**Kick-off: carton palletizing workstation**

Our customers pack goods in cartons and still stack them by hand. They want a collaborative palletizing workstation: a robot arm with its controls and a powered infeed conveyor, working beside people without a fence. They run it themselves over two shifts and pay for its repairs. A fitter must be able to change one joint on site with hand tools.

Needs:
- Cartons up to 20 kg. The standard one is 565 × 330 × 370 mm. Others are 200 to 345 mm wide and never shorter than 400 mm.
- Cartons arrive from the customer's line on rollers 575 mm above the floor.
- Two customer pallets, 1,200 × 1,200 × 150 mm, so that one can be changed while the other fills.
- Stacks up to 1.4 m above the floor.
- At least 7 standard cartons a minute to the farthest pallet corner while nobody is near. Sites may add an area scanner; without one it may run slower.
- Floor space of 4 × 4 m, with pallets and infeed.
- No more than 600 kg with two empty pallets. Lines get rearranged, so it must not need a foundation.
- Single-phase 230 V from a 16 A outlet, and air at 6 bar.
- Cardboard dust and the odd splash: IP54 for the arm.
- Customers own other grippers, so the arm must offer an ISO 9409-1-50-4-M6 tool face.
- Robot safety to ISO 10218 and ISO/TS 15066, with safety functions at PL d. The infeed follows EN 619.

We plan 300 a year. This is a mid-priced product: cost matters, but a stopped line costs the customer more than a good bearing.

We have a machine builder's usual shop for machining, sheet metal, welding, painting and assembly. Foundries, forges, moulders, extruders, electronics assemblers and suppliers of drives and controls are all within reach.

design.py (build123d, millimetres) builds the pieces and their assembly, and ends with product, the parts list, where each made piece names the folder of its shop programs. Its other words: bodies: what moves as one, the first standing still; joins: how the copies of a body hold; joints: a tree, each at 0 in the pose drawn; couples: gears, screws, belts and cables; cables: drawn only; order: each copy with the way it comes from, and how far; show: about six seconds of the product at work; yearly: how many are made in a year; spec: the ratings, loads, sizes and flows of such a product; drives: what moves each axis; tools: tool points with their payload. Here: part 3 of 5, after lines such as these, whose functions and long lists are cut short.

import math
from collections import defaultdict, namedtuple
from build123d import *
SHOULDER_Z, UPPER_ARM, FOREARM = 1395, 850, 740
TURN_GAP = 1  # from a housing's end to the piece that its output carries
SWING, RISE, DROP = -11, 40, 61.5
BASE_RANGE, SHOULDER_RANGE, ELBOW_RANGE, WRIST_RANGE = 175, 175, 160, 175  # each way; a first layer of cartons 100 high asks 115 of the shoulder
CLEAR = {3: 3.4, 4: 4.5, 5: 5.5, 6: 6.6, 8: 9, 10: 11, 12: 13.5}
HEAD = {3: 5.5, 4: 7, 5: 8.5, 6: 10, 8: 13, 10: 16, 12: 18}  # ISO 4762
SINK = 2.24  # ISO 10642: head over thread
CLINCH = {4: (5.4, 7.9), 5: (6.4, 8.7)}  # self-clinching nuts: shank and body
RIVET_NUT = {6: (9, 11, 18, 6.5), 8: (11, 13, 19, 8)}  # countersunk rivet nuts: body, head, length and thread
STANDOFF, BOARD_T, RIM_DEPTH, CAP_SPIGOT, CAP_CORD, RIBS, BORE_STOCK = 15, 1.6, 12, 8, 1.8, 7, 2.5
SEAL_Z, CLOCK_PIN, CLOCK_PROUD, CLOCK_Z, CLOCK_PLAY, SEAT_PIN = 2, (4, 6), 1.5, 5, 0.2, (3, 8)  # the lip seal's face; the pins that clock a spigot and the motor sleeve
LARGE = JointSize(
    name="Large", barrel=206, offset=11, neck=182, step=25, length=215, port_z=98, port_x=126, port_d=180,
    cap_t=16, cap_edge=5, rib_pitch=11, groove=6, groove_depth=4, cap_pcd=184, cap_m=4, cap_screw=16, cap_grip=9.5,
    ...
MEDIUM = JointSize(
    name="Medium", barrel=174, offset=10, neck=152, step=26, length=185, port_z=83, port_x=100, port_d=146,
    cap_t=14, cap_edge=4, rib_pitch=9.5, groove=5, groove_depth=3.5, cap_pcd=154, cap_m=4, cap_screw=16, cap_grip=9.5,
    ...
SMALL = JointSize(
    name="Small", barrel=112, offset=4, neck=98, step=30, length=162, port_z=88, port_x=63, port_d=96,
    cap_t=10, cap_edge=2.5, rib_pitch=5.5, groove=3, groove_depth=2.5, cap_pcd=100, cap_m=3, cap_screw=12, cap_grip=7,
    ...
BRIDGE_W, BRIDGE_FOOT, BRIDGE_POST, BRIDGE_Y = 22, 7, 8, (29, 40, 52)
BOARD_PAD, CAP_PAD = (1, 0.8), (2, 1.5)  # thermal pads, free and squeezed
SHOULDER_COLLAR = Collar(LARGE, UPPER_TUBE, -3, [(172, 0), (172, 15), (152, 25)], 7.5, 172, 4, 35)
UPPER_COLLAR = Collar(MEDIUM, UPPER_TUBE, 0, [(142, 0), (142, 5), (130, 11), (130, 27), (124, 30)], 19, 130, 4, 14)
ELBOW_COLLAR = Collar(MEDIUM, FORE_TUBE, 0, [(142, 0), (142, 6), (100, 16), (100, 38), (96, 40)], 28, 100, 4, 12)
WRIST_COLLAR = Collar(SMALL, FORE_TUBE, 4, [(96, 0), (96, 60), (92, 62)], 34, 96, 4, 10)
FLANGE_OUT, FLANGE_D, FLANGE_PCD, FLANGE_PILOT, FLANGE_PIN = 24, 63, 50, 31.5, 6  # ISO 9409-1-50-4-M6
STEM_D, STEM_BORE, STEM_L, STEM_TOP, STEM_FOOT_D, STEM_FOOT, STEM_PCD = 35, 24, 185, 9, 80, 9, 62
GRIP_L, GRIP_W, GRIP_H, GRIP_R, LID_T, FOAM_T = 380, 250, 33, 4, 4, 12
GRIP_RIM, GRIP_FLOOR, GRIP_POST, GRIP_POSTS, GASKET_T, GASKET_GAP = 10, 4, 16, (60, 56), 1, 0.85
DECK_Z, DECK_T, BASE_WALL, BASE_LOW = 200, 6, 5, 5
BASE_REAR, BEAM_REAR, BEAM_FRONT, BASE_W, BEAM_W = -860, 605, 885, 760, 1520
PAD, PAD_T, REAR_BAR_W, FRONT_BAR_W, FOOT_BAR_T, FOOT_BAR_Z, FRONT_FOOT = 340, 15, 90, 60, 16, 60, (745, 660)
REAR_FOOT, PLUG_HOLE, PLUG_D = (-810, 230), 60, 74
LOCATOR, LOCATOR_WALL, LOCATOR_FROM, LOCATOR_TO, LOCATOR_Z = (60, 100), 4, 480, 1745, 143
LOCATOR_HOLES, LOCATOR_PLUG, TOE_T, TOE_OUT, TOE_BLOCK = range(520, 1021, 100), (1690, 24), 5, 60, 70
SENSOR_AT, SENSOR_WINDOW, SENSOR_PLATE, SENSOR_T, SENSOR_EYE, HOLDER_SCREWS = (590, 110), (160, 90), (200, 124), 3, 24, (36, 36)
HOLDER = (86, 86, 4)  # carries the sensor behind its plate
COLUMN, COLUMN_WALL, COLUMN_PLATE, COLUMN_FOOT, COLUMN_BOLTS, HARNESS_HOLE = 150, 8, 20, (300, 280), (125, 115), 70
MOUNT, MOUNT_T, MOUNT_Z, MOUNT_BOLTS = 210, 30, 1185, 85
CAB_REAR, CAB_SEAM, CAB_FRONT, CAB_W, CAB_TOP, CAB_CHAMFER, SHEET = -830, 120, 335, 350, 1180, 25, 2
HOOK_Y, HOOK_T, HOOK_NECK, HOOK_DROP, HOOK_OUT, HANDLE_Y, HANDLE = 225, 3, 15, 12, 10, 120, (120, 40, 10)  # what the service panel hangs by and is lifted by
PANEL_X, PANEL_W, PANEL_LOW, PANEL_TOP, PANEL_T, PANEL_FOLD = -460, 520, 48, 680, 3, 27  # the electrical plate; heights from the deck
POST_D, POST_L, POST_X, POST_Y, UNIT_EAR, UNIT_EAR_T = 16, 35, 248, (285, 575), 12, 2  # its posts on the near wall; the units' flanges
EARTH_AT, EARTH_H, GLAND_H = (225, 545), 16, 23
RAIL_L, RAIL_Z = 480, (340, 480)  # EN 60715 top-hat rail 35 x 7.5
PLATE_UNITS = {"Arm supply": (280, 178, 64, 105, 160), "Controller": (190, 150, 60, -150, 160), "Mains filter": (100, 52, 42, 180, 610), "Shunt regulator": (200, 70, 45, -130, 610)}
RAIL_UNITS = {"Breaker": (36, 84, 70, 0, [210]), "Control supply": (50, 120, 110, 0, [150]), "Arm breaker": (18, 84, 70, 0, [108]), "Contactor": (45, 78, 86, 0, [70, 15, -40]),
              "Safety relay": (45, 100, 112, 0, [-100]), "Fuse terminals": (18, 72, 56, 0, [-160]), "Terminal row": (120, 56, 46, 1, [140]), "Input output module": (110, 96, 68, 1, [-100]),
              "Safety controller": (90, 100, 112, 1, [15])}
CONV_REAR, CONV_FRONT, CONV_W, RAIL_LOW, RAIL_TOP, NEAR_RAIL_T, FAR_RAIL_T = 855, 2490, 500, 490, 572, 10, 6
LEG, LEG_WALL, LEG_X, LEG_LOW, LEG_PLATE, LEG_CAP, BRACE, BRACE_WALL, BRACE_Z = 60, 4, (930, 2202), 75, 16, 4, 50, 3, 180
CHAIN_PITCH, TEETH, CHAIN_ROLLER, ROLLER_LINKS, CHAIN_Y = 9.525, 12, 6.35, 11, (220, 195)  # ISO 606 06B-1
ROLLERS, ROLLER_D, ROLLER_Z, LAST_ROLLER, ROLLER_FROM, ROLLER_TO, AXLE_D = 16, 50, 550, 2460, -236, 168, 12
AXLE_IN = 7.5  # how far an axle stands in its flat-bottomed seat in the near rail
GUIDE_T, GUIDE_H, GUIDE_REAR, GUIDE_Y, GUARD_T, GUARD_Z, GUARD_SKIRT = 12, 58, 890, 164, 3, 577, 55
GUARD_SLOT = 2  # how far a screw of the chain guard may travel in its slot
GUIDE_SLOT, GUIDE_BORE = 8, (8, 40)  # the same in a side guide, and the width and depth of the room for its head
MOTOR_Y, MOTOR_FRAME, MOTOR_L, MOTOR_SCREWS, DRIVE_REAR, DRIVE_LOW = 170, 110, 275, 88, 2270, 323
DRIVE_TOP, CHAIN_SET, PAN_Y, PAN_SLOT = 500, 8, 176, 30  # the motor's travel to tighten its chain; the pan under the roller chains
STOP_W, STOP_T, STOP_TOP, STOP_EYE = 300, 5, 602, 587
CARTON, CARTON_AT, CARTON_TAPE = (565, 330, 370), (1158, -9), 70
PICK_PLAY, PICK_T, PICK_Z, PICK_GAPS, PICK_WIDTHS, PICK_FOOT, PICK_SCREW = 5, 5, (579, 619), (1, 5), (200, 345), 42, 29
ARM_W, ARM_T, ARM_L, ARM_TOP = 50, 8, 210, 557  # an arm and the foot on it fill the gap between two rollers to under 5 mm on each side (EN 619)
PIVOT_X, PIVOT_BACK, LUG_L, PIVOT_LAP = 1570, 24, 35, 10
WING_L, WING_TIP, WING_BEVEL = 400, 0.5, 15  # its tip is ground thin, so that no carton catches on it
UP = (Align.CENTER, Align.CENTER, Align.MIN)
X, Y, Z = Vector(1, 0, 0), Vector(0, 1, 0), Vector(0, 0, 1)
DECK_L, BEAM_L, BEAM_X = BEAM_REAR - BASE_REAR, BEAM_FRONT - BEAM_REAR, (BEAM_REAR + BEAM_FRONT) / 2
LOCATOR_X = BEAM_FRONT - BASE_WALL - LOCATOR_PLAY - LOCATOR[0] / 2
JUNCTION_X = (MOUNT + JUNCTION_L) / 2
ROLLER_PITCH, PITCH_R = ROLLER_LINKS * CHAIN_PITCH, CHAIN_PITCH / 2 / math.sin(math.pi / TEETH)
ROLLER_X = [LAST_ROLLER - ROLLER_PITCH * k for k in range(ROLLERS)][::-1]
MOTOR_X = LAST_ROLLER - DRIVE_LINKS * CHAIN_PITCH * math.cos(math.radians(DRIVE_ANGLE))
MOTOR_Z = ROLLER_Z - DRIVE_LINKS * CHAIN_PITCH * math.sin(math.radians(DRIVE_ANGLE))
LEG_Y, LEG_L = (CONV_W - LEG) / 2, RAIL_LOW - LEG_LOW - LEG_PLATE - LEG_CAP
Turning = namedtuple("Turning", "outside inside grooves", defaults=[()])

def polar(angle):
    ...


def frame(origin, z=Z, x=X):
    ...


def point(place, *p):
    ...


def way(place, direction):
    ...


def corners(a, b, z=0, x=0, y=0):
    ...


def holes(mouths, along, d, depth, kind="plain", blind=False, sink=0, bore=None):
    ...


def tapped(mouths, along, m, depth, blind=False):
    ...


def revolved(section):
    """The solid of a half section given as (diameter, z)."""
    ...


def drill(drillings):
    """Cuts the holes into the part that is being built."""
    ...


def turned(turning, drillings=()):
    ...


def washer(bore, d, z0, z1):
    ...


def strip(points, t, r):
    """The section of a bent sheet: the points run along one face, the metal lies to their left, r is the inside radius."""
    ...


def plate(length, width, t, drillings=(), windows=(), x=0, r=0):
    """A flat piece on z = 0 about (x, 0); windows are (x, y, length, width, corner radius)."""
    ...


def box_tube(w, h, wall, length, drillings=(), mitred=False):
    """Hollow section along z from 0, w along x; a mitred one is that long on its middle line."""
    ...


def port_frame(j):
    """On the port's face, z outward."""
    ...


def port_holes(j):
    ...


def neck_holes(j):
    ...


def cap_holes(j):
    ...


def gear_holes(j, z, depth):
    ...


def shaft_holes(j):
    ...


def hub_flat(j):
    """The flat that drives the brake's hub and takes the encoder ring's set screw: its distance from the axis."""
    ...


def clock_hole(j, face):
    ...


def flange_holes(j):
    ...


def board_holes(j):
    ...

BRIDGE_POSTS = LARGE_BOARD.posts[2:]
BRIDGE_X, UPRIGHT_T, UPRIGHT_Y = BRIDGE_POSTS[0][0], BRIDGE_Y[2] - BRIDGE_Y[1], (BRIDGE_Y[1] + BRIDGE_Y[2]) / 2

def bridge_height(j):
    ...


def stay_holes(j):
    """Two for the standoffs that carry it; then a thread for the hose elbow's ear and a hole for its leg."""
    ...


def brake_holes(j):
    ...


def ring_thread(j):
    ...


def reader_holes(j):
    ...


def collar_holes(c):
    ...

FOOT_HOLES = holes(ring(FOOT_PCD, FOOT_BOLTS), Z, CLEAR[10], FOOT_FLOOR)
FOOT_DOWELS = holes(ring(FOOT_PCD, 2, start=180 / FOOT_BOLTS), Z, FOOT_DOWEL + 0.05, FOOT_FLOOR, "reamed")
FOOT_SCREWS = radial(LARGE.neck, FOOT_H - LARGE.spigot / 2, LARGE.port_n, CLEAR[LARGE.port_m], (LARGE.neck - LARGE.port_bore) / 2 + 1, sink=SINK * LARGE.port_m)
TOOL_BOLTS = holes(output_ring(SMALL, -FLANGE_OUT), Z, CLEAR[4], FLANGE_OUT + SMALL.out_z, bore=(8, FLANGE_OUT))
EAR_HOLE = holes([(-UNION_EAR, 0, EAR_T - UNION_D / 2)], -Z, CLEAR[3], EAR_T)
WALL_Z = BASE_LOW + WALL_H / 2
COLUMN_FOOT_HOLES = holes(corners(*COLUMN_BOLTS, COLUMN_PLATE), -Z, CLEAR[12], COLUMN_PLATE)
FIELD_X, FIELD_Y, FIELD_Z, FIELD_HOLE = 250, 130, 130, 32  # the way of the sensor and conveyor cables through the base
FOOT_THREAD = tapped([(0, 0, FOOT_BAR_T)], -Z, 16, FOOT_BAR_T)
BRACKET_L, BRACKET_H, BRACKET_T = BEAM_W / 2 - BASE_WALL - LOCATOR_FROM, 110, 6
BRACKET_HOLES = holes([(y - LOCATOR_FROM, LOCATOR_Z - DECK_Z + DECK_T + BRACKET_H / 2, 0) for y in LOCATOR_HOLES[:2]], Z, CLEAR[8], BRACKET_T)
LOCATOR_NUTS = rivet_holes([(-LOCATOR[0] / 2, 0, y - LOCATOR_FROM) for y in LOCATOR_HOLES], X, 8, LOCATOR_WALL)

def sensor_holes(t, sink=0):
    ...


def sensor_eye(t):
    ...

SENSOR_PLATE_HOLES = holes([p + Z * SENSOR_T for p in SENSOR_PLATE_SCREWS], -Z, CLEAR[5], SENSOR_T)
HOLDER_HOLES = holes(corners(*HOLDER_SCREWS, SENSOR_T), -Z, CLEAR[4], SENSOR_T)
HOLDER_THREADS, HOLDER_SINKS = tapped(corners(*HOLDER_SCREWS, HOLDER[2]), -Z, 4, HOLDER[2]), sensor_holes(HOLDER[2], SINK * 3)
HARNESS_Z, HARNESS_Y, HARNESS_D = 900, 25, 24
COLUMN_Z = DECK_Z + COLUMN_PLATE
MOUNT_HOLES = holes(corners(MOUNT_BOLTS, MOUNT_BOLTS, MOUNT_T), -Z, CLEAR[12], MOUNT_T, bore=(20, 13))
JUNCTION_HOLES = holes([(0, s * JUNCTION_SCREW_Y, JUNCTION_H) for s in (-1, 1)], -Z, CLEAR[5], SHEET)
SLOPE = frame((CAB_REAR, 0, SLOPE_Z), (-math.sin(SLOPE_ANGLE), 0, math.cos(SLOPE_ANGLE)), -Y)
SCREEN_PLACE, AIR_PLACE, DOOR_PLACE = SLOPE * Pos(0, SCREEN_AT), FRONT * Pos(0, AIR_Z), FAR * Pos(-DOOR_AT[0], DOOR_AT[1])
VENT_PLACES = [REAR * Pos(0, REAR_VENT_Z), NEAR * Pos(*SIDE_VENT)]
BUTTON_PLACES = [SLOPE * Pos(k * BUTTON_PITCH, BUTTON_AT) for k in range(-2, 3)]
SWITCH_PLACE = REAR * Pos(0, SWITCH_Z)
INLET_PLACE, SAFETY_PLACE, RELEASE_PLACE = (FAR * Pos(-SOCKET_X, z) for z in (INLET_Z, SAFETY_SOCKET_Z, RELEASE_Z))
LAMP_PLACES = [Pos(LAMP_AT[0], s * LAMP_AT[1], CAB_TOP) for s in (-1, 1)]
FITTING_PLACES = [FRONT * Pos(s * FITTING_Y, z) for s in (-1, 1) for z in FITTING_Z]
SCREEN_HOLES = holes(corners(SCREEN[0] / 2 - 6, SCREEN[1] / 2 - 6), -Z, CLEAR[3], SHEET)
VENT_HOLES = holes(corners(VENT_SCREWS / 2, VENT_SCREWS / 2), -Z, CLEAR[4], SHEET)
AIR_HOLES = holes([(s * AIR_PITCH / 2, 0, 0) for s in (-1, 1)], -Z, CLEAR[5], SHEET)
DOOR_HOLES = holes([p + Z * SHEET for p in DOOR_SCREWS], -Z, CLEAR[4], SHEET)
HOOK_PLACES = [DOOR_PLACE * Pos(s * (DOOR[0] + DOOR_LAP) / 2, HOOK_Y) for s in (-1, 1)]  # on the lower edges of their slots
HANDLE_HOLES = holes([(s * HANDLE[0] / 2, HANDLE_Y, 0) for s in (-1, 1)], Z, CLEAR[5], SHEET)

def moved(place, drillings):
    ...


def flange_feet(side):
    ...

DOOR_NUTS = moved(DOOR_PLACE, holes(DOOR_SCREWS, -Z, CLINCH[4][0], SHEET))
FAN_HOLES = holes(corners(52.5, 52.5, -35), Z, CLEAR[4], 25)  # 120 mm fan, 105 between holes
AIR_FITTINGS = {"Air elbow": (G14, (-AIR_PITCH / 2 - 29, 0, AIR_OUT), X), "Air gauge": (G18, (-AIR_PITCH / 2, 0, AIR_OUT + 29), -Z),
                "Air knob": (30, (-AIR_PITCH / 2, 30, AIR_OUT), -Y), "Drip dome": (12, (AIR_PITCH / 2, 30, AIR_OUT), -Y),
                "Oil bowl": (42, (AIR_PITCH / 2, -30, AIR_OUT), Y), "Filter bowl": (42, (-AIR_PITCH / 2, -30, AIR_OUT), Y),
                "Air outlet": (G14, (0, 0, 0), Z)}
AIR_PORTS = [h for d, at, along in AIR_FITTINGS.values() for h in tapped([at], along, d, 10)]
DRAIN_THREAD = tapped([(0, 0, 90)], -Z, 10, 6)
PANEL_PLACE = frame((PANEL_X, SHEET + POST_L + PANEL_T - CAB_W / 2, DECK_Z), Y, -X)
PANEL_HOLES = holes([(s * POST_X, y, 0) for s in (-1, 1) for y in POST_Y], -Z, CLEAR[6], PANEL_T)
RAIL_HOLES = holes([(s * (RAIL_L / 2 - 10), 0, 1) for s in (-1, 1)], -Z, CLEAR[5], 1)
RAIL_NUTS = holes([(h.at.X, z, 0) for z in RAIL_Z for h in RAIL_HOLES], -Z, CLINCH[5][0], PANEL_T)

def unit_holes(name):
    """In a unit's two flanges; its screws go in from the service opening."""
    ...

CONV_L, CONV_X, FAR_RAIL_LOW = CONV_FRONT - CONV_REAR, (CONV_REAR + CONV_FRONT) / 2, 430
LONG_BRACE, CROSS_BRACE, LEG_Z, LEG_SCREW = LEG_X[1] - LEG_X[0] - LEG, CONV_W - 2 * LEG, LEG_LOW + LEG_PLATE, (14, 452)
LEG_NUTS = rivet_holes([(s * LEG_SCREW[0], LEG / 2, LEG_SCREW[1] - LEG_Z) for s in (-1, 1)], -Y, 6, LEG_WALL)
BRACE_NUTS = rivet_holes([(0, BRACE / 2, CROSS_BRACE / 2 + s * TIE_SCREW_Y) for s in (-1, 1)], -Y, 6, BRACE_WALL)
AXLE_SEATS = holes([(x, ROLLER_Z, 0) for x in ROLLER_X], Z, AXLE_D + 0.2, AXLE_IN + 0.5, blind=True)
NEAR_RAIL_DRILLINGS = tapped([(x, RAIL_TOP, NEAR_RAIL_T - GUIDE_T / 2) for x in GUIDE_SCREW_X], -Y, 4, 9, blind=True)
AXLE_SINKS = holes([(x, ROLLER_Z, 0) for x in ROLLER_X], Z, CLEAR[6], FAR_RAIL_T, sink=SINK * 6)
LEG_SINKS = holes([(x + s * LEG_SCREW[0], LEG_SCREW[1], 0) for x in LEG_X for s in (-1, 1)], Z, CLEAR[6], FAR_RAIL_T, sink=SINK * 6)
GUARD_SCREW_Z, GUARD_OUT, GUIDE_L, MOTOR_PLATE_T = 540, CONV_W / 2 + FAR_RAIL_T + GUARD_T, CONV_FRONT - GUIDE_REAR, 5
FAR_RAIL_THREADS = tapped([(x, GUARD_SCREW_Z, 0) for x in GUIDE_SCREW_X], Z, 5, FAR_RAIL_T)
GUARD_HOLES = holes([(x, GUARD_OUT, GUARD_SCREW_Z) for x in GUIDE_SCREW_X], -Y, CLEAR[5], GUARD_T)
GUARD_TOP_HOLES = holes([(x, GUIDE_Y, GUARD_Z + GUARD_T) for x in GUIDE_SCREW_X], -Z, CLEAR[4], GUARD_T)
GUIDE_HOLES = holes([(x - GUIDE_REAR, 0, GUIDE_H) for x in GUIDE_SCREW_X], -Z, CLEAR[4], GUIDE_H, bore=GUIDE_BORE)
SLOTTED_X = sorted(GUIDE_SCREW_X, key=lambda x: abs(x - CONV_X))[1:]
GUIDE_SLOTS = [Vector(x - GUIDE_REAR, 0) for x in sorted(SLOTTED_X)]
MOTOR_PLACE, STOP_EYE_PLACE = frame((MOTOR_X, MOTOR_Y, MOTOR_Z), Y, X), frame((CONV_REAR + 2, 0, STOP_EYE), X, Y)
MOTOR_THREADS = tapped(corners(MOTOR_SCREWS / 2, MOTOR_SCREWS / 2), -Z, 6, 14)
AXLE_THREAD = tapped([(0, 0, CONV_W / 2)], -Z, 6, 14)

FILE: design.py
BOX_L, BOX_W, BOX_H = 70, 56, 66
BOX_THREAD, HUB_THREAD = tapped([(-BOX_L / 2, 0, BOX_H)], -Z, 20, 8), tapped([(0, 13, CHAIN_Y[1] - MOTOR_Y - 8)], -Y, 5, 6)
BOX_PLACE = MOTOR_PLACE * Pos(-MOTOR_FRAME / 2 - 3, 24, 4 - MOTOR_L)
PAN_W, PAN_H = CONV_W / 2 - 0.5 - PAN_Y, GUARD_Z - 1 - RAIL_LOW


def make_near_leg():
    return box_tube(LEG, LEG, LEG_WALL, LEG_L)


def make_far_leg():
    return box_tube(LEG, LEG, LEG_WALL, LEG_L, LEG_NUTS)


def make_leg_cap():
    return plate(LEG, LEG, LEG_CAP, r=1.5 * LEG_WALL)


def make_leg_plate():
    return plate(LEG, LEG, LEG_PLATE, FOOT_THREAD, r=1.5 * LEG_WALL)


def make_long_brace():
    return box_tube(BRACE, BRACE, BRACE_WALL, LONG_BRACE)


def make_cross_brace():
    return box_tube(BRACE, BRACE, BRACE_WALL, CROSS_BRACE)


def make_dock_brace():
    return box_tube(BRACE, BRACE, BRACE_WALL, CROSS_BRACE, BRACE_NUTS)


def make_near_rail():
    with BuildPart() as rail:
        add(Pos(CONV_X, (RAIL_LOW + RAIL_TOP) / 2) * plate(CONV_L, RAIL_TOP - RAIL_LOW, NEAR_RAIL_T, r=2))
        with Locations(*[h.at for h in AXLE_SEATS]):
            Cylinder(AXLE_SEATS[0].d / 2, AXLE_SEATS[0].depth, align=UP, mode=Mode.SUBTRACT)
        drill(NEAR_RAIL_DRILLINGS)
    return rail.part


def make_far_rail():
    with BuildPart() as rail:
        with BuildSketch() as outline:
            Polygon((CONV_REAR, FAR_RAIL_LOW), (DRIVE_REAR - 5, FAR_RAIL_LOW), (DRIVE_REAR - 5, DRIVE_LOW), (CONV_FRONT, DRIVE_LOW), (CONV_FRONT, RAIL_TOP), (CONV_REAR, RAIL_TOP), align=None)
            fillet(outline.vertices(), 3)
            with Locations(*corners(MOTOR_SCREWS / 2, MOTOR_SCREWS / 2, 0, MOTOR_X, MOTOR_Z)):  # these pass the motor's screws and their key, but no finger
                SlotCenterToCenter(CHAIN_SET, HEAD[6] + 1, rotation=90, mode=Mode.SUBTRACT)
        extrude(amount=FAR_RAIL_T)
        drill(AXLE_SINKS + LEG_SINKS + FAR_RAIL_THREADS)
    return rail.part


def make_motor_plate():
    with BuildPart() as bracket:
        section = strip([(DRIVE_REAR, CONV_W / 2), (DRIVE_REAR, MOTOR_Y), (CONV_FRONT - MOTOR_PLATE_T, MOTOR_Y)], MOTOR_PLATE_T, MOTOR_PLATE_T)
        extrude(Plane.XY.offset(DRIVE_LOW) * section, amount=DRIVE_TOP - DRIVE_LOW)
        with BuildSketch(Plane(MOTOR_PLACE)):
            Circle(23)
            with GridLocations(MOTOR_SCREWS, MOTOR_SCREWS, 2, 2):
                SlotCenterToCenter(CHAIN_SET, CLEAR[6], rotation=90)
        extrude(amount=MOTOR_PLATE_T, mode=Mode.SUBTRACT)
    return bracket.part


def make_guard_floor():
    return plate(CONV_FRONT - DRIVE_REAR, CONV_W / 2 + FAR_RAIL_T - MOTOR_Y, GUARD_T, r=3)


def make_chain_pan():
    """Closes the chains off from below and from the rollers' side; a roller lifts out of its slot."""
    rear, front = CONV_REAR + GUARD_T, CONV_FRONT - MOTOR_PLATE_T - 1
    with BuildPart() as pan:
        extrude(Plane.YZ.offset(rear) * strip([(PAN_Y, RAIL_LOW + PAN_H), (PAN_Y, RAIL_LOW), (PAN_Y + PAN_W, RAIL_LOW)], SHEET, SHEET), amount=front - rear)
        with BuildSketch(Plane.XZ):
            with Locations(*[(x, ROLLER_Z + PAN_SLOT) for x in ROLLER_X]):
                SlotCenterToCenter(2 * PAN_SLOT, PAN_SLOT, rotation=90)
            with Locations((DRIVE_REAR - 1, DRIVE_TOP + 1)):  # the drive chain rises here
                Rectangle(front, PAN_H, align=(Align.MIN, Align.MAX))
        extrude(amount=-CONV_W, mode=Mode.SUBTRACT)
    return pan.part


def make_pan_end():
    return plate(PAN_W, PAN_H, GUARD_T)


def make_guard_end():
    return plate(CONV_W / 2 - MOTOR_Y, GUARD_Z - DRIVE_LOW, MOTOR_PLATE_T)


def make_chain_guard():
    """The middle screw of its skirt locates it; the other four stand in slots, which their heads cover."""
    top = GUARD_Z + GUARD_T
    with BuildPart() as guard:
        extrude(Plane.YZ.offset(CONV_REAR) * strip([(GUARD_OUT, top - GUARD_SKIRT), (GUARD_OUT, top), (GUIDE_Y - GUIDE_T / 2, top)], GUARD_T, GUARD_T), amount=CONV_L)
        with BuildSketch(Plane.XZ.offset(-GUARD_OUT)):
            with Locations(*[(x, GUARD_SCREW_Z) for x in SLOTTED_X]):
                SlotCenterToCenter(GUARD_SLOT, CLEAR[5])
        extrude(amount=GUARD_T, mode=Mode.SUBTRACT)
        drill(GUARD_HOLES + GUARD_TOP_HOLES)
    return guard.part


def make_side_guide():
    """The middle screw locates it; the other four stand in slots, so that it can grow with heat."""
    with BuildPart() as guide:
        add(plate(GUIDE_L, GUIDE_T, GUIDE_H, GUIDE_HOLES, x=GUIDE_L / 2))
        for width, depth in (GUIDE_BORE, (CLEAR[4], GUIDE_H)):
            with BuildSketch(Plane.XY.offset(GUIDE_H)):
                with Locations(*GUIDE_SLOTS):
                    SlotCenterToCenter(GUIDE_SLOT, width)
            extrude(amount=-depth, mode=Mode.SUBTRACT)
    return guide.part


NEAR_FACE = NEAR_RAIL_T - CONV_W / 2


def pick_face(width):
    """Where the guide's face stands for a carton of this width."""
    return GUIDE_Y - GUIDE_T / 2 - width - PICK_PLAY


def wing_place(width):
    """The wing is swung about its hinge until its tip lies on the near side guide: 6 degrees for the widest carton, 27 for the narrowest."""
    pivot, ahead = Vector(PIVOT_X, pick_face(width) - PIVOT_BACK, PICK_Z[0]), PIVOT_BACK - PICK_T
    angle = math.degrees(math.atan2(ahead, WING_L) + math.asin((pivot.Y + CONV_W / 2 - GUIDE_T) / math.hypot(ahead, WING_L)))
    return frame(pivot + polar(90 - angle) * PIVOT_BACK, -polar(90 - angle), polar(-angle))


PICK_Y, PICK_X = pick_face(CARTON[1]), [ROLLER_X[k] + ROLLER_PITCH / 2 for k in PICK_GAPS]
PICK_BEND, WING_H = 2 * PICK_T, PICK_Z[1] - PICK_Z[0] - PICK_T
PICK_HOLES = holes([(x, PICK_Y - PICK_SCREW, ARM_TOP + PICK_T) for x in PICK_X], -Z, CLEAR[8], PICK_T)
PIVOT_HOLE = holes([(PIVOT_X, PICK_Y - PIVOT_BACK, PICK_Z[1])], -Z, CLEAR[6], PICK_T)


def make_pick_guide():
    """Its legs follow the rollers as closely as its lower edge does. The lug on its upstream end lies over the wing's."""
    (low, top), end, lug_r = PICK_Z, PIVOT_X - PIVOT_LAP, PIVOT_BACK - PICK_BEND
    with BuildPart() as guide:
        with BuildSketch(Plane.XZ.offset(-PICK_Y)):
            with Locations(*[(x, low) for x in PICK_X]):
                Rectangle(ROLLER_PITCH, low - ARM_TOP - PICK_BEND, align=(Align.CENTER, Align.MAX))
            with Locations(*[(x + s * ROLLER_PITCH / 2, ROLLER_Z) for x in PICK_X for s in (-1, 1)]):
                Circle(low - ROLLER_Z, mode=Mode.SUBTRACT)
            notch = end - LUG_L - PICK_T
            Polygon((GUIDE_REAR, low), (end, low), (end, top - PICK_BEND), (notch, top - PICK_BEND), (notch, top), (GUIDE_REAR, top), align=None)
        extrude(amount=PICK_T)
        foot = strip([(PICK_Y - PICK_FOOT, ARM_TOP), (PICK_Y, ARM_TOP), (PICK_Y, low)], PICK_T, PICK_T)
        for x in PICK_X:
            extrude(Plane.YZ.offset(x) * foot, amount=ARM_W / 2, both=True)
        extrude(Plane.YZ.offset(end - LUG_L) * strip([(PICK_Y, low), (PICK_Y, top), (PICK_Y - PIVOT_BACK - lug_r, top)], PICK_T, PICK_T), amount=LUG_L)
        with BuildSketch(Plane.XY.offset(top)):
            with Locations((PIVOT_X, PICK_Y - PIVOT_BACK)):
                Rectangle(PIVOT_LAP, 2 * lug_r, align=(Align.MAX, Align.CENTER))
                Circle(lug_r)
        extrude(amount=-PICK_T)
        drill(PICK_HOLES + PIVOT_HOLE)
    return guide.part


def make_guide_wing():
    """It leads the carton over to the far guide. Its face is z = 0 and its hinge x = 0; its end stands 1 to 2 proud of the guide's at every setting."""
    notch, bevel = LUG_L - PIVOT_LAP + PICK_T, polar(WING_BEVEL)
    with BuildPart() as wing:
        with BuildSketch():
            Polygon((-PIVOT_LAP, 0), (WING_L, 0), (WING_L, WING_H), (notch, WING_H), (notch, WING_H - PICK_BEND), (-PIVOT_LAP, WING_H - PICK_BEND), align=None)
        extrude(amount=PICK_T)
        split(bisect_by=Plane((WING_L, 0, PICK_T - WING_TIP), z_dir=(-bevel.Y, 0, bevel.X)))
        extrude(Plane.YZ.offset(-PIVOT_LAP) * strip([(0, 0), (WING_H, 0), (WING_H, 2 * PIVOT_BACK - PICK_BEND)], PICK_T, PICK_T), amount=LUG_L)
        drill(holes([(0, WING_H, PIVOT_BACK)], -Y, CLEAR[6], PICK_T))
    return wing.part


def make_guide_arm():
    """Its slot sets the guide to any of the cartons' widths."""
    narrowest, widest = (pick_face(width) - PICK_SCREW - NEAR_FACE for width in PICK_WIDTHS)
    with BuildPart() as arm:
        with BuildSketch():
            Rectangle(ARM_L, ARM_W, align=(Align.MIN, Align.CENTER))
            with Locations(((narrowest + widest) / 2, 0)):
                SlotCenterToCenter(narrowest - widest, CLEAR[8], mode=Mode.SUBTRACT)
        extrude(amount=ARM_T)
    return arm.part


def make_end_stop():
    with BuildPart() as stop:
        extrude(Plane.XZ * strip([(CONV_REAR + 2, STOP_TOP), (CONV_REAR + 2, RAIL_LOW), (LEG_X[0] + 12, RAIL_LOW)], STOP_T, STOP_T), amount=STOP_W / 2, both=True)
        drill(moved(STOP_EYE_PLACE, sensor_holes(STOP_T) + sensor_eye(STOP_T)))
    return stop.part


def teeth(z):
    with BuildPart() as wheel:
        with BuildSketch(Plane.XY.offset(z)):
            Circle(PITCH_R + 2)
            with PolarLocations(PITCH_R, TEETH):
                Circle(CHAIN_ROLLER / 2 + 0.02, mode=Mode.SUBTRACT)
            with PolarLocations(PITCH_R + 2.6, TEETH):
                Circle(4.4, mode=Mode.SUBTRACT)
        extrude(amount=2.65, both=True)
    return wheel.part


def make_roller():
    end = CONV_W / 2 - 10
    with BuildPart() as roller:
        add(revolved([(0, ROLLER_FROM), (ROLLER_D - 3, ROLLER_FROM), (ROLLER_D, ROLLER_FROM + 1.5), (ROLLER_D, ROLLER_TO - 1.5), (ROLLER_D - 3, ROLLER_TO), (26, ROLLER_TO), (26, end), (0, end)]))
        add([teeth(z) for z in CHAIN_Y])
        add(revolved([(0, ROLLER_FROM), (AXLE_D + 0.1, ROLLER_FROM), (AXLE_D + 0.1, ROLLER_FROM + 15), (ROLLER_D - 6, ROLLER_FROM + 15), (ROLLER_D - 6, ROLLER_TO - 15),
                      (AXLE_D + 0.1, ROLLER_TO - 15), (AXLE_D + 0.1, end), (0, end)]), mode=Mode.SUBTRACT)
    return roller.part


def make_roller_axle():
    z0, z1, shoulder = NEAR_RAIL_T - CONV_W / 2 - AXLE_IN, CONV_W / 2, CONV_W / 2 - 9.8
    return turned(Turning([(AXLE_D - 1, z0), (AXLE_D, z0 + 0.5), (AXLE_D, ROLLER_FROM - 2), (16, ROLLER_FROM - 2), (16, ROLLER_FROM - 0.2), (AXLE_D, ROLLER_FROM - 0.2),
                           (AXLE_D, shoulder), (16, shoulder), (16, z1)], [(0, z0), (0, z1)]), AXLE_THREAD)


def chain(links):
    """A closed loop round two equal sprockets that stand so many pitches apart."""
    span = links * CHAIN_PITCH
    pins = [Vector(k * CHAIN_PITCH, s * PITCH_R) for k in range(1, links) for s in (-1, 1)]
    pins += [Vector(span * (s > 0), 0) + polar(90 - s * 360 * k / TEETH) * PITCH_R for k in range(TEETH // 2 + 1) for s in (-1, 1)]
    with BuildPart() as loop:
        with BuildSketch(Plane.XY.offset(2.9), Plane.XY.offset(-4.2)):
            with Locations((span / 2, 0)):
                SlotCenterToCenter(span, 2 * PITCH_R + 8.2)
                SlotCenterToCenter(span, 2 * PITCH_R - 8.2, mode=Mode.SUBTRACT)
        extrude(amount=1.3)
        with Locations(*pins):
            Cylinder(CHAIN_ROLLER / 2, 5.8)
    return loop.part


def make_gear_motor():
    with BuildPart() as motor:
        add(Pos(0, 0, -60) * plate(MOTOR_FRAME, MOTOR_FRAME, 60, r=5))  # gear head
        with Locations((0, 0, -MOTOR_L)):
            Cylinder(MOTOR_FRAME / 2 - 3, MOTOR_L - 60, align=UP)
        add(Pos(0, 0, -MOTOR_L) * plate(MOTOR_FRAME + 6, MOTOR_FRAME + 6, 75, r=8))  # fan cover
        drill(MOTOR_THREADS + holes([(0, 0, 0)], -Z, 15.1, 40))
    return motor.part


def make_motor_terminal_box():
    return plate(BOX_L, BOX_W, BOX_H, BOX_THREAD, x=-BOX_L / 2, r=4)


def drive_key():
    with BuildPart() as key:
        with Locations((0, 0, 10)):
            Box(9.5, 5, 26, align=(Align.MIN, Align.CENTER, Align.MIN))
    return key.part


def make_motor_shaft():
    with BuildPart() as shaft:
        add(revolved([(0, -40), (15, -40), (15, 37.5), (14, 38), (0, 38)]))
        add(drive_key())
    return shaft.part


def make_drive_sprocket():
    z = CHAIN_Y[1] - MOTOR_Y
    with BuildPart() as sprocket:
        add(teeth(z))
        add(washer(10, 26, z - 13, z + 8))
        add([revolved([(0, 0), (15.02, 0), (15.02, 40), (0, 40)]), drive_key()], mode=Mode.SUBTRACT)
        drill(HUB_THREAD)
    return sprocket.part


# Where the earth studs stand
EARTHS = {"plate": PANEL_PLACE * Pos(*EARTH_AT), "deck": Pos(-760, 60, DECK_Z), "cabinet": frame((-790, CAB_W / 2 - SHEET, 420), -Y),
          "service panel": frame((-680, CAB_W / 2, 330), -Y), "conveyor": frame((LEG_X[1] + LEG / 2, LEG_Y - 10, 350), X, Y)}


# ================================================================ standard parts
STANDARDS = {"Cap": "ISO4762", "Countersunk": "ISO10642", "Button": "ISO7380"}


def screw(kind, m, length):
    """Its origin is the face that bears on the work, or a countersunk head's top."""
    dome = 0.55 * m
    head, top, key = {
        "Cap": ([(m, 0), (HEAD[m], 0), (HEAD[m], 0.9 * m), (0.9 * HEAD[m], m)], m, 0.8 * m),
        "Countersunk": ([(m, -(SINK - 1) * m / 2), (SINK * m, 0)], 0, 0.62 * m),
        "Button": ([(m, 0), (min(1.9 * m, 10.5), 0), (min(1.9 * m, 10.5), 0.15 * dome), (1.55 * m, 0.55 * dome), (0.8 * m, dome)], dome, 0.6 * m)}[kind]
    tip = min(0.6, 0.11 * m)
    with BuildPart() as piece:
        add(revolved([(0, -length), (m - 2 * tip, -length), (m, tip - length), *head, (0, top)]))
        with BuildSketch(Plane.XY.offset(top)):
            RegularPolygon(key / 2, 6, major_radius=False)
        extrude(amount=-0.42 * m, mode=Mode.SUBTRACT)
    return piece.part


def dowel(d, length):
    return revolved([(0, 0), (0.8 * d, 0), (d, 0.1 * d), (d, length - 0.1 * d), (0.8 * d, length), (0, length)])


def o_ring(bore, cord):
    with BuildPart() as seal:
        Torus((bore + cord) / 2, cord / 2)
    return seal.part


def nut(m, across, height):
    with BuildPart() as piece:
        with BuildSketch():
            RegularPolygon(across / 2, 6, major_radius=False)
        extrude(amount=height)
        bevel = 0.062 * across
        add(revolved([(m, 0), (across, 0), (1.2 * across, bevel), (1.2 * across, height - bevel), (across, height), (m, height)]), mode=Mode.INTERSECT)
    return piece.part


def clinch_nut(m):
    shank, body = CLINCH[m]
    return revolved([(m, -0.9), (shank, -0.9), (shank, 0), (body, 0), (body, 2), (m, 2)])


def rivet_nut(m):  # its neck stays straight here, and folds behind the wall when it is set
    body, head, length, threaded = RIVET_NUT[m]
    return revolved([(m + 1.2, 0), (head, 0), (body, (body - head) / 2), (body, -length), (m, -length), (m, threaded - length), (m + 1.2, threaded - length)])


def set_screw(m, length):
    with BuildPart() as piece:
        add(revolved([(0, -length), (0.76 * m, -length), (m, 0.12 * m - length), (m, 0), (0, 0)]))
        with BuildSketch():
            RegularPolygon(m / 4, 6, major_radius=False)
        extrude(amount=-2, mode=Mode.SUBTRACT)
    return piece.part


def make_cable_gland():
    with BuildPart() as gland:
        add(revolved([(13, -6), (20, -6), (20, 16), (21, 16), (21, 20), (16, GLAND_H), (13, GLAND_H)]))
        add([nut(13, 22, 5), Pos(0, 0, 8) * nut(13, 22, 9)])
    return gland.part


def make_earth_stud():
    with BuildPart() as stud:
        add(revolved([(0, 0), (14, 0), (14, 1.5), (12, 1.5), (12, 4), (6, 4), (6, EARTH_H), (0, EARTH_H)]))
        add(Pos(0, 0, 4) * nut(5, 10, 5))
    return stud.part


def standoff(height):
    with BuildPart() as post:
        with BuildSketch():
            RegularPolygon(2.75, 6, major_radius=False)
        extrude(amount=height)
        add(revolved([(0, -5.5), (2.4, -5.5), (3, -5.2), (3, 0), (0, 0)]))
        drill(tapped([(0, 0, height)], -Z, 3, standoff_thread(height)))
    return post.part


def standoff_thread(height):
    return min(7, height - 2)


# ================================================================ where each copy stands, what holds it, and when it goes in
places, bodies, joins, joints, couples, drives, cables, screw_sizes = defaultdict(list), defaultdict(list, station=[]), [], [], [], [], [], {}


def numbers(v):
    return [round(c, 4) + 0.0 for c in Vector(v)]


def put(piece, place=Location(), body="station"):
    places[piece].append(place)
    bodies[body].append(f"{piece}-{len(places[piece])}")
    return bodies[body][-1]


def join(how, copy, *others):
    joins.extend([copy, other, how] for other in others)
    return copy


def step(copies, side, travel):
    return {"put": [copies] if isinstance(copies, str) else list(copies), "from": numbers(side), "travel": travel}


def built(name, steps, side, travel):
    """A group that is put together aside, and the step that brings it in."""
    return [{"group": name, "steps": steps}, step("@" + name, side, travel)]


def first(copy):
    return {"put": [copy]}


def screws(kind, m, length, place, drillings, body="station", back=False, travel=0):
    """A screw in each hole, its head at the mouth or, with back, at the other end; one step for each direction."""
    piece, sides = f"{kind} screw M{m}x{length}", defaultdict(list)
    screw_sizes[piece] = f"{STANDARDS[kind]} M{m}x{length}"
    for h in moved(place, drillings):
        seat, side = (h.at + h.along * h.depth, h.along) if back else (h.at + h.along * (h.bore[1] if h.bore else 0), -h.along)
        sides[tuple(numbers(side))].append(put(piece, Location(Plane(seat, z_dir=side)), body))
    return [step(copies, side, travel or length + 3) for side, copies in sides.items()]


def set_nuts(piece, host, place, drillings):
    """A rivet nut goes into each hole's mouth, a clinch nut into its other end."""
    behind = piece.startswith("Clinch")
    seats = [Plane(h.at + h.along * h.depth, z_dir=h.along) if behind else Plane(h.at, z_dir=-h.along) for h in moved(place, drillings)]
    return step([join("press" if behind else "crimp", put(piece, Location(seat)), host) for seat in seats], seats[0].z_dir, 25)


def earth(name, host):
    return step(join("weld", put("Earth stud", EARTHS[name]), host), way(EARTHS[name], Z), 10)


def hinge(name, on, moves, at, axis, span=None):
    joints.append({"name": name, "type": "hinge", "on": on, "moves": moves, "at": numbers(at), "axis": numbers(axis), **({"range": span} if span else {})})


def spots(body, place, *points):
    """Points of a cable's way on one body: (point, direction) in the coordinates of place."""
    return [[body, numbers(point(place, *p)), numbers(way(place, Vector(d).normalized()))] for p, d in points]


def backward(through):
    return [[body, p, numbers(-Vector(d))] for body, p, d in through[::-1]]


def cable(d, finish, through):
    cables.append({"d": d, "finish": finish, "through": through})


# ---------------------------------------------------------------- base
def base_steps():
    under = DECK_Z - DECK_T
    deck = put("Deck", Pos(0, 0, under))
    beam = join("weld", put("Beam deck", Pos(BEAM_X, 0, under)), deck)
    pad = join("weld", put("Column pad", Pos(0, 0, under - PAD_T)), deck)
    rear = join("weld", put("Beam rear wall", frame((BEAM_REAR, 0, WALL_Z), X, Y)), beam)
    sides = [join("weld", put("Side wall", frame((BASE_REAR + DECK_L / 2, y, WALL_Z), -Y, X)), deck, rear) for y in (BASE_WALL - BASE_W / 2, BASE_W / 2)]
    crosses = [join("weld", put("Cross wall", frame((x, 0, WALL_Z), X, Y)), deck, *sides) for x in (BASE_REAR, -PAD / 2 - 10 - BASE_WALL, PAD / 2 + 10)]
    front = join("weld", put("Beam front wall", frame((BEAM_FRONT - BASE_WALL, 0, WALL_Z), X, Y)), beam)
    ends = [join("weld", put("Beam end", frame((BEAM_X, y, WALL_Z), -Y, X)), beam, rear, front) for y in (BASE_WALL - BEAM_W / 2, BEAM_W / 2)]
    bracket_x = LOCATOR_X - LOCATOR[0] / 2 - BRACKET_T / 2
    bracket_places = [frame((bracket_x - s * BRACKET_T / 2, s * LOCATOR_FROM, under - BRACKET_H / 2), X * s, Y * s) for s in (-1, 1)]
    brackets = [join("weld", put("Locator bracket", place), beam) for place in bracket_places]
    bars = [join("weld", put("Rear foot bar", Pos(REAR_FOOT[0], 0, FOOT_BAR_Z)), crosses[0], *sides)]
    bars += [join("weld", put("Front foot bar", Pos(FRONT_FOOT[0], s * FRONT_FOOT[1], FOOT_BAR_Z)), rear, front) for s in (-1, 1)]
    feet = [put("Levelling foot", Pos(x, s * y, 0)) for x, y in (REAR_FOOT, FRONT_FOOT) for s in (-1, 1)]
    welding = [first(deck), step(beam, X, 30), *[step(copies, -Z, 200) for copies in (pad, rear, sides, crosses, brackets, front, ends, bars)]]
    locks = [put("Lock nut", place * Pos(0, 0, FOOT_BAR_Z + FOOT_BAR_T)) for place in places["Levelling foot"]]
    locking = [{"put": [lock], "path": [numbers(move) for move in (Z * 45, aside * 120, -Z * 150)]} for lock, aside in zip(locks, (X, X, Y, -Y))]
    steps = [{"group": "base", "steps": welding + [earth("deck", deck), step(feet, -Z, 70), *locking]}, first("@base")]
    for s, bracket in zip((-1, 1), bracket_places):
        arm_place = frame((LOCATOR_X, s * LOCATOR_FROM, LOCATOR_Z), Y * s, X)
        arm = put("Locator arm", arm_place)
        toe = join("weld", put("Locator toe", frame((LOCATOR_X, s * LOCATOR_TO, 0), X * s, Y * s)), arm)
        block = join("weld", put("Toe block", Pos(LOCATOR_X, s * (LOCATOR_TO - LEG / 2), 0)), toe)
        plug = join("snap", put("Locator plug", Pos(LOCATOR_X, s * LOCATOR_PLUG[0], LOCATOR_Z + LOCATOR[1] / 2)), arm)
        steps += built(f"locator {s:+d}", [first(arm), step(toe, Y * s, 20), step(block, Y * -s, 20), set_nuts("Rivet nut M8", arm, arm_place, LOCATOR_NUTS), step(plug, Z, 15)], Y * s, 300)
        steps += screws("Cap", 8, 25, bracket, BRACKET_HOLES, back=s < 0)
        place = frame((BEAM_REAR, s * SENSOR_AT[0], SENSOR_AT[1]), -X, -Y)
        holder = place * Pos(0, 0, -HOLDER[2])
        fitting = [first(put("Sensor holder", holder)), step(put("Photo sensor", holder), X, 10), *screws("Countersunk", 3, 10, holder, HOLDER_SINKS),
                   step(put("Sensor plate", place), -X, 10), *screws("Button", 4, 8, place, HOLDER_HOLES)]
        steps += built(f"pallet sensor {s:+d}", fitting, -X, 40) + screws("Button", 5, 8, place, SENSOR_PLATE_HOLES)
    steps += [step(join("snap", put("Deck grommet", Pos(FIELD_X, FIELD_Y, under)), deck), Z, 15),
              step(join("snap", put("Wall grommet", frame((BEAM_REAR, FIELD_Y, FIELD_Z), X, Y)), rear), -X, 15), step(put("Cable gland", frame((BEAM_FRONT, FIELD_Y, FIELD_Z), X, Y)), X, 10)]
    return steps + [step([join("snap", put("Deck plug", Pos(REAR_FOOT[0], s * REAR_FOOT[1], DECK_Z)), deck) for s in (-1, 1)], Z, 15)]


# ---------------------------------------------------------------- column, electrics and cabinet
def column_steps():
    foot = put("Column foot", Pos(0, 0, DECK_Z))
    tube = join("weld", put("Column", Pos(0, 0, COLUMN_Z)), foot)
    head = join("weld", put("Column head", Pos(0, 0, MOUNT_Z - COLUMN_PLATE)), tube)
    grommets = [join("snap", put("Column grommet", frame((-COLUMN / 2, s * HARNESS_Y, HARNESS_Z), X, Y)), tube) for s in (-1, 1)]
    return built("column", [first(foot), step(tube, Z, 30), step(head, Z, 30), step(grommets, -X, 15)], Z, 30) + screws("Cap", 12, 40, Pos(0, 0, DECK_Z), COLUMN_FOOT_HOLES)


def electrical_steps():
    panel, rails = put("Electrical plate", PANEL_PLACE), []
    steps = [first(panel), earth("plate", panel), set_nuts("Clinch nut M5", panel, PANEL_PLACE, RAIL_NUTS)]
    for name, (*_, x, y) in PLATE_UNITS.items():
        steps += [step(put(name, PANEL_PLACE * Pos(x, y)), Y, 60), *screws("Button", 4, 6, PANEL_PLACE * Pos(x, y), unit_holes(name))]
    for z in RAIL_Z:
        rails.append(put("Mounting rail", PANEL_PLACE * Pos(0, z)))
        steps += [step(rails[-1], Y, 20), *screws("Button", 5, 8, PANEL_PLACE * Pos(0, z), RAIL_HOLES)]
    steps.append(step([join("snap", put(name, PANEL_PLACE * Pos(x, RAIL_Z[rail])), rails[rail]) for name, (*_, rail, middles) in RAIL_UNITS.items() for x in middles], Y, 20))
    return built("electrics", steps, Y, 360) + screws("Button", 6, 12, PANEL_PLACE, PANEL_HOLES)  # the whole plate passes the service opening


def panel_steps(place, *pieces):
    outward = way(place, Z)
    return [step([put(piece, place) for piece in pieces], outward, 50), step(put("Panel nut", place), -outward, 48)]

def cabinet_steps():
    roof = put("Cabinet roof")
    near, far = (join("weld", put(side), roof) for side in ("Near side", "Far side"))
    covers = [join("weld", put("Column cover", Rot(0, 0, turn)), roof, side) for turn, side in ((0, near), (180, far))]
    front = join("weld", put("Cabinet front"), roof, *covers)
    posts = [join("weld", put("Plate post", PANEL_PLACE * Pos(h.at - Z * (PANEL_T + POST_L))), near) for h in PANEL_HOLES]
    steps = [first(roof), *built("far side", [first(far), set_nuts("Clinch nut M4", far, Location(), DOOR_NUTS), earth("cabinet", far)], Y, 40),
             *built("near side", [first(near), step(posts, Y, 20)], -Y, 45), step(covers[0], -Y, 30), step(covers[1], Y, 30), step(front, X, 230)]
    steps += [step(put("Touchscreen", SCREEN_PLACE), way(SLOPE, Z), 45), *screws("Button", 3, 6, SCREEN_PLACE, SCREEN_HOLES, back=True)]
    for place, piece in zip(BUTTON_PLACES, ("Stop button", "Start button", "Reset button", "Power button", "Pause button")):
        steps += panel_steps(place, piece)
    steps += panel_steps(SWITCH_PLACE, "Main switch") + panel_steps(INLET_PLACE, "Mains inlet") + panel_steps(SAFETY_PLACE, "Safety socket") + panel_steps(RELEASE_PLACE, "Release switch")
    steps += [s for place in LAMP_PLACES for s in panel_steps(place, "Lamp base", "Lamp dome")] + [s for place in FITTING_PLACES for s in panel_steps(place, "Bulkhead fitting")]
    for place in VENT_PLACES:
        steps += [step(put("Vent", place), way(place, Z), 15), *screws("Button", 4, 10, place, VENT_HOLES, back=True)]
    steps += [step(put("Fan", VENT_PLACES[0]), X, 30), *screws("Cap", 4, 35, VENT_PLACES[0], FAN_HOLES)]
    air = [first(put("Air unit", AIR_PLACE))]
    for piece, h in zip(AIR_FITTINGS, moved(AIR_PLACE, AIR_PORTS)):
        air.append(step(put(piece, frame(h.at, -h.along, Y if piece in ("Air gauge", "Air outlet") else X)), -h.along, 15))
    air.append(step(put("Air drain", places["Filter bowl"][0] * Pos(DRAIN_THREAD[0].at)), -Z, 10))
    steps += built("air unit", air, X, 20) + screws("Button", 5, 10, AIR_PLACE, AIR_HOLES, back=True)
    steps = built("cabinet", steps, Z, 1000)
    for h in flange_feet(-1) + flange_feet(1):  # through the service opening, while the cabinet is still empty
        steps.append({"put": screws("Button", 6, 10, Location(), [h])[0]["put"], "path": [numbers(Z * 120), numbers(Y * (CAB_W - h.at.Y))]})
    return steps


def service_panel_steps():
    door = put("Service panel", DOOR_PLACE)
    hooks = [join("weld", put("Panel hook", place * frame((-HOOK_T / 2, 0, 0), X, -Z)), door) for place in HOOK_PLACES]
    fitting = [first(door), step(hooks, -Y, 10), earth("service panel", door), step(put("Panel handle", DOOR_PLACE * Pos(0, HANDLE_Y, SHEET)), Y, 10), *screws("Button", 5, 10, DOOR_PLACE, HANDLE_HOLES)]
    hanging = {"put": ["@service panel"], "path": [numbers(Z * (HOOK_DROP + 1)), numbers(Y * 30)]}
    return [{"group": "service panel", "steps": fitting}, hanging, *screws("Button", 4, 8, DOOR_PLACE, DOOR_HOLES)]


def mount_steps():
    place, foot, cover = Pos(0, 0, MOUNT_Z), Pos(0, 0, MOUNT_Z + MOUNT_T), Pos(JUNCTION_X, 0, MOUNT_Z)
    mount = put("Mounting plate", place)
    dowels = [join("press", put("Foot dowel", foot * Pos(h.at - Z * 12)), mount) for h in FOOT_DOWELS]
    spacers = [put("Cover spacer", cover * Pos(h.at.X, h.at.Y, 0)) for h in JUNCTION_HOLES]
    return [step(mount, Z, 30), *screws("Cap", 12, 35, place, MOUNT_HOLES), step(dowels, Z, 20), step(put("Foot", foot), Z, 30), *screws("Cap", 10, 30, foot, FOOT_HOLES, back=True),
            step(spacers, Z, 20), step(put("Junction cover", cover), Z, 70), *screws("Cap", 5, 70, cover, JUNCTION_HOLES)]


# ---------------------------------------------------------------- the arm in its pose
ARM = Rot(0, 0, SWING)
UPPER_WAY = Vector(math.cos(math.radians(RISE)), 0, math.sin(math.radians(RISE)))
FORE_WAY = Vector(math.cos(math.radians(DROP)), 0, -math.sin(math.radians(DROP)))
SHOULDER = Z * SHOULDER_Z
ELBOW = SHOULDER + UPPER_WAY * UPPER_ARM
WRIST = ELBOW + FORE_WAY * FOREARM
UPPER_Y = LARGE.port_x + TURN_GAP + LARGE.port_z
FORE_Y = UPPER_Y - 2 * MEDIUM.port_z - TURN_GAP
WRIST_STEP = SMALL.port_z + TURN_GAP + SMALL.port_x  # from the forearm across to the roll axis, and from the wrist axis ahead to the tool
TOOL_Y = FORE_Y + WRIST_STEP
ADAPTER = ARM * frame(ELBOW + Y * (FORE_Y + MEDIUM.port_z), -Y, FORE_WAY)
Joint = namedtuple("Joint", "name size case out case_link out_link flange")


def joint_at(name, size, origin, axis, port, clock, case_link, out_link, flange):
    return Joint(name, size, ARM * frame(origin, axis, port), ARM * frame(origin, axis, clock), case_link, out_link, flange)


J1 = joint_at("base", LARGE, SHOULDER - Z * LARGE.port_z, Z, Y, polar(-SWING), "shoulder link", "station", "Large output flange")
J2 = joint_at("shoulder", LARGE, SHOULDER + Y * (UPPER_Y - LARGE.port_z), Y, UPPER_WAY, Z, "upper arm", "shoulder link", "Large output flange")
J3 = joint_at("elbow", MEDIUM, ELBOW + Y * (UPPER_Y - MEDIUM.port_z), Y, -UPPER_WAY, FORE_WAY, "upper arm", "forearm", "Medium output flange")
J4 = joint_at("wrist", SMALL, WRIST + Y * (FORE_Y + SMALL.port_z), -Y, -FORE_WAY, -X, "forearm", "wrist link", "Small output flange")
J5 = joint_at("roll", SMALL, WRIST + Y * TOOL_Y + X * SMALL.port_z, -X, -Y, Z, "wrist link", "tool link", "Small output flange")
J6 = joint_at("tool", SMALL, WRIST + Y * TOOL_Y + X * WRIST_STEP - Z * SMALL.port_z, Z, -X, polar(-SWING), "tool link", "gripper", "Tool flange")
TOOL = J6.out * Pos(0, 0, -FLANGE_OUT)
LID = TOOL * Pos(0, 0, -STEM_L - LID_T)
GRIP = LID * Pos(0, 0, -GASKET_GAP - GRIP_H)
FOAM = GRIP * Pos(0, 0, -FOAM_T)


def hose_elbow(J):
    """With it opened and the plugs drawn, the board lifts out, and the joint comes off alone."""
    return J.case * Pos(0, 0, J.size.hose_z)


def cap_steps(name, j, case, link):
    place = case * Pos(-j.offset, 0, j.length)
    fitting = [first(put(f"{j.name} cap", place, link)), step(put(f"{j.name} cap seal", place * Pos(0, 0, -CAP_SPIGOT / 2), link), -way(case, Z), 10)]
    return built(f"{name} cap", fitting, way(case, Z), 30) + screws("Cap", j.cap_m, j.cap_screw, place, cap_holes(j), link)


def clock_pin(j, host, place, face, link):
    seat = clock_hole(j, face)[0]
    return step(join("press", put("Clocking pin", place * frame(seat.at + seat.along * seat.depth, X, Z), link), host), way(place, X), 10)


def board_steps(J):
    """The drive board on the brake's back, its way for heat to the cap, and the hose elbow over it."""
    j, link, rear = J.size, J.case_link, way(J.case, Z)
    b, board, stay = j.board, J.case * Pos(0, 0, j.board_z), J.case * Pos(0, 0, j.stay_z)
    bridged = j is not SMALL
    steps = [step([put("Short standoff" if bridged and p in BRIDGE_POSTS else "Standoff", J.case * Pos(*p, j.brake_end), link) for p in b.posts], rear, 70)]
    if bridged:
        place = J.case * Pos(BRIDGE_X, 0, j.brake_end + BRIDGE_POST)
        bridge = put(f"{j.name} heat bridge", place, link)
        pads = [put("Board thermal pad", place * Pos(0, 0, BRIDGE_FOOT - sum(BOARD_PAD) / 2), link)]
        pads += [put("Cap thermal pad", place * Pos(0, s * UPRIGHT_Y, bridge_height(j) + (CAP_PAD[1] - CAP_PAD[0]) / 2), link) for s in (-1, 1)]
        steps += built(f"{J.name} heat bridge", [first(bridge), step([join("glue", pad, bridge) for pad in pads], rear, 60)], rear, 60)
    under_stay, screwed = ([h for k, h in enumerate(board_holes(j)) if (k in b.stay_posts) == carries] for carries in (True, False))
    return [*steps, step(put(f"{b.name} drive board", board, link), rear, 60), *screws(*(("Cap", 3, 14) if bridged else ("Button", 3, 6)), board, screwed, link),
            step([put("Standoff", board * Pos(h.at), link) for h in under_stay], rear, 45), step(put("Large hose stay" if bridged else "Small hose stay", stay, link), rear, 30), *screws("Button", 3, 8, stay, stay_holes(j)[:2], link),
            step(put("Hose elbow", hose_elbow(J), link), rear, 40), *screws("Button", 3, 6, hose_elbow(J), EAR_HOLE, link)]


def joint_steps(J, span):
    """The steps that build one joint on the bench; its axis, drive and couple are listed on the way."""
    j, case, spin = J.size, J.case, f"{J.name} rotor"
    rear, reader = way(case, Z), case * Rot(0, 0, j.reader_turn)

    def fixed(piece, place=case):
        return put(f"{j.name} {piece}", place, J.case_link)

    def spinning(piece):
        return put(f"{j.name} {piece}", case, spin)

    def output(piece):
        return put(f"{j.name} {piece}", J.out, J.out_link)

    shell, sleeve, shaft = fixed("housing"), fixed("motor sleeve"), spinning("rotor shaft")
    stack, magnets = join("glue", fixed("stator"), sleeve), join("glue", spinning("rotor"), shaft)
    gear = [fixed("reducer case"), output("reducer output"), spinning("wave generator")]
    pin = join("press", put("Sleeve pin", case * Pos(j.gear_pcd / 2, 0, j.seat_z - SEAT_PIN[1] / 2), J.case_link), sleeve)
    drive = [first(sleeve), step(pin, -rear, 12), step([stack, fixed("windings")], rear, 80), step(gear, -rear, 60),
             *built(f"{J.name} rotor", [first(shaft), step(magnets, rear, 110), step(join("glue", spinning("rotor ring"), shaft), rear, 50)], rear, 80),
             *screws("Cap", j.in_m, 10, case, shaft_holes(j), spin, back=True),
             step([join("press", spinning("bearing inner ring"), shaft), fixed("bearing outer ring")], rear, 45), step(fixed("wave washer"), rear, 35), step(fixed("bearing seat"), rear, 55),
             step([fixed("brake"), spinning("brake disc")], rear, 35), *screws("Cap", j.rear_m, j.rear_screw, case, brake_holes(j), J.case_link),
             step(spinning("motor encoder ring"), rear, 10), step(put("Ring set screw", case * frame(ring_thread(j)[0].at + X * (hub_flat(j) - j.hub_seat / 2), X, Z), spin), way(case, X), 10)]
    flange, hub = put(J.flange, J.out, J.out_link), output("encoder hub")
    outlet = [first(flange), step(join("glue", output("cable tube"), flange), rear, 20)] + ([] if J is J6 else [clock_pin(j, flange, J.out, -TURN_GAP, J.out_link)])
    bolts = screws("Cap", 4, 12, J.out, TOOL_BOLTS, J.out_link) if J is J6 else screws("Cap", j.out_m, j.out_screw, J.out, flange_holes(j), J.out_link, back=True)
    coded = [first(hub), step([join("press", output("tube bearing inner ring"), hub), spinning("tube bearing outer ring")], -rear, 12), step(join("glue", output("output encoder ring"), hub), rear, 10)]
    steps = [first(shell), *built(f"{J.name} drive", drive, -rear, j.code_end + 5),
             *screws("Cap", j.gear_m, j.gear_screw, case, gear_holes(j, j.gear_z - j.gear_t, j.gear_t), J.case_link), step(join("press", fixed("output seal"), shell), -rear, 15),
             *built(f"{J.name} output", outlet, -rear, j.code_end + 5), *bolts, *built(f"{J.name} encoder hub", coded, rear, 80),
             step(fixed("encoder head", reader), rear, 70), *screws("Button", 3, 16, reader, reader_holes(j), J.case_link), *board_steps(J), *cap_steps(J.name, j, case, J.case_link)]
    carried = J in (J1, J2)  # these two stand on their output, and the housing turns
    axis = way(ARM, Z if J in (J1, J6) else X if J is J5 else Y)
    hinge(J.name, *((J.out_link, J.case_link) if carried else (J.case_link, J.out_link)), case.position, axis, span)
    hinge(spin, J.case_link, spin, case.position, axis)
    couples.append({"follows": spin, "drive": J.name, "ratio": j.ratio if carried else -j.ratio, "between": [gear[2], gear[0] if carried else gear[1]], "unit": True})
    drives.append({"joint": J.name, "by": [stack, magnets], "rated": j.rated, "peak": j.peak, "speed": j.speed, "brake": True})
    return steps


def port_screws(j, case, link):
    return screws("Countersunk", j.port_m, j.port_screw, case, port_holes(j), link)


def link_steps(name, link, start, end, names, collars):
    """A tube between two collars; start and end are the ports that these go into."""
    tube = put(name, start * Pos(0, 0, collars[0].stop), link)
    steps = [first(tube)]
    for place, piece, c in zip((start, end), names, collars):
        cuff = join("glue", put(piece, place, link), tube)
        steps += [step(cuff, -way(place, Z), 60), *screws("Countersunk", c.m, c.screw, place, collar_holes(c), link), clock_pin(c.size, cuff, place, 0, link)]
    return built(link, steps, way(start, Z), 30)


def arm_steps():
    bend, tilt = RISE + DROP, 90 - DROP
    steps = built("joint 1", joint_steps(J1, [-BASE_RANGE - SWING, BASE_RANGE - SWING]), Z, 30) + screws("Countersunk", LARGE.port_m, LARGE.port_screw, Pos(0, 0, MOUNT_Z + MOUNT_T), FOOT_SCREWS)
    steps += built("joint 2", joint_steps(J2, [RISE - 90 - SHOULDER_RANGE, RISE - 90 + SHOULDER_RANGE]), way(J2.case, Z), 30) + port_screws(LARGE, J1.case, J1.case_link)
    steps += link_steps("Upper tube", "upper arm", J2.case * port_frame(LARGE), J3.case * port_frame(MEDIUM), ("Shoulder collar", "Upper collar"), (SHOULDER_COLLAR, UPPER_COLLAR))
    steps += port_screws(LARGE, J2.case, "upper arm")
    steps += built("joint 3", joint_steps(J3, [-ELBOW_RANGE - bend, ELBOW_RANGE - bend]), way(ARM, UPPER_WAY), 30) + port_screws(MEDIUM, J3.case, "upper arm")
    steps += [step(put("Elbow adapter", ADAPTER, "forearm"), way(ADAPTER, Z), 30), *screws("Countersunk", MEDIUM.port_m, 20, ADAPTER, neck_holes(MEDIUM), "forearm")]
    steps += link_steps("Forearm tube", "forearm", ADAPTER * port_frame(MEDIUM), J4.case * port_frame(SMALL), ("Elbow collar", "Wrist collar"), (ELBOW_COLLAR, WRIST_COLLAR))
    steps += port_screws(MEDIUM, ADAPTER, "forearm") + cap_steps("adapter", MEDIUM, ADAPTER, "forearm")
    steps += built("joint 4", joint_steps(J4, [-WRIST_RANGE - tilt, WRIST_RANGE - tilt]), way(ARM, FORE_WAY), 30) + port_screws(SMALL, J4.case, "forearm")
    # The roll's range is centred on the tool lying in line with the wrist's axis
    steps += built("joint 5", joint_steps(J5, [90 - WRIST_RANGE, 90 + WRIST_RANGE]), way(ARM, Y), 30) + port_screws(SMALL, J5.case, "wrist link")
    return steps + built("joint 6", joint_steps(J6, [SWING - WRIST_RANGE, SWING + WRIST_RANGE]), way(ARM, X), 30) + port_screws(SMALL, J6.case, "tool link")
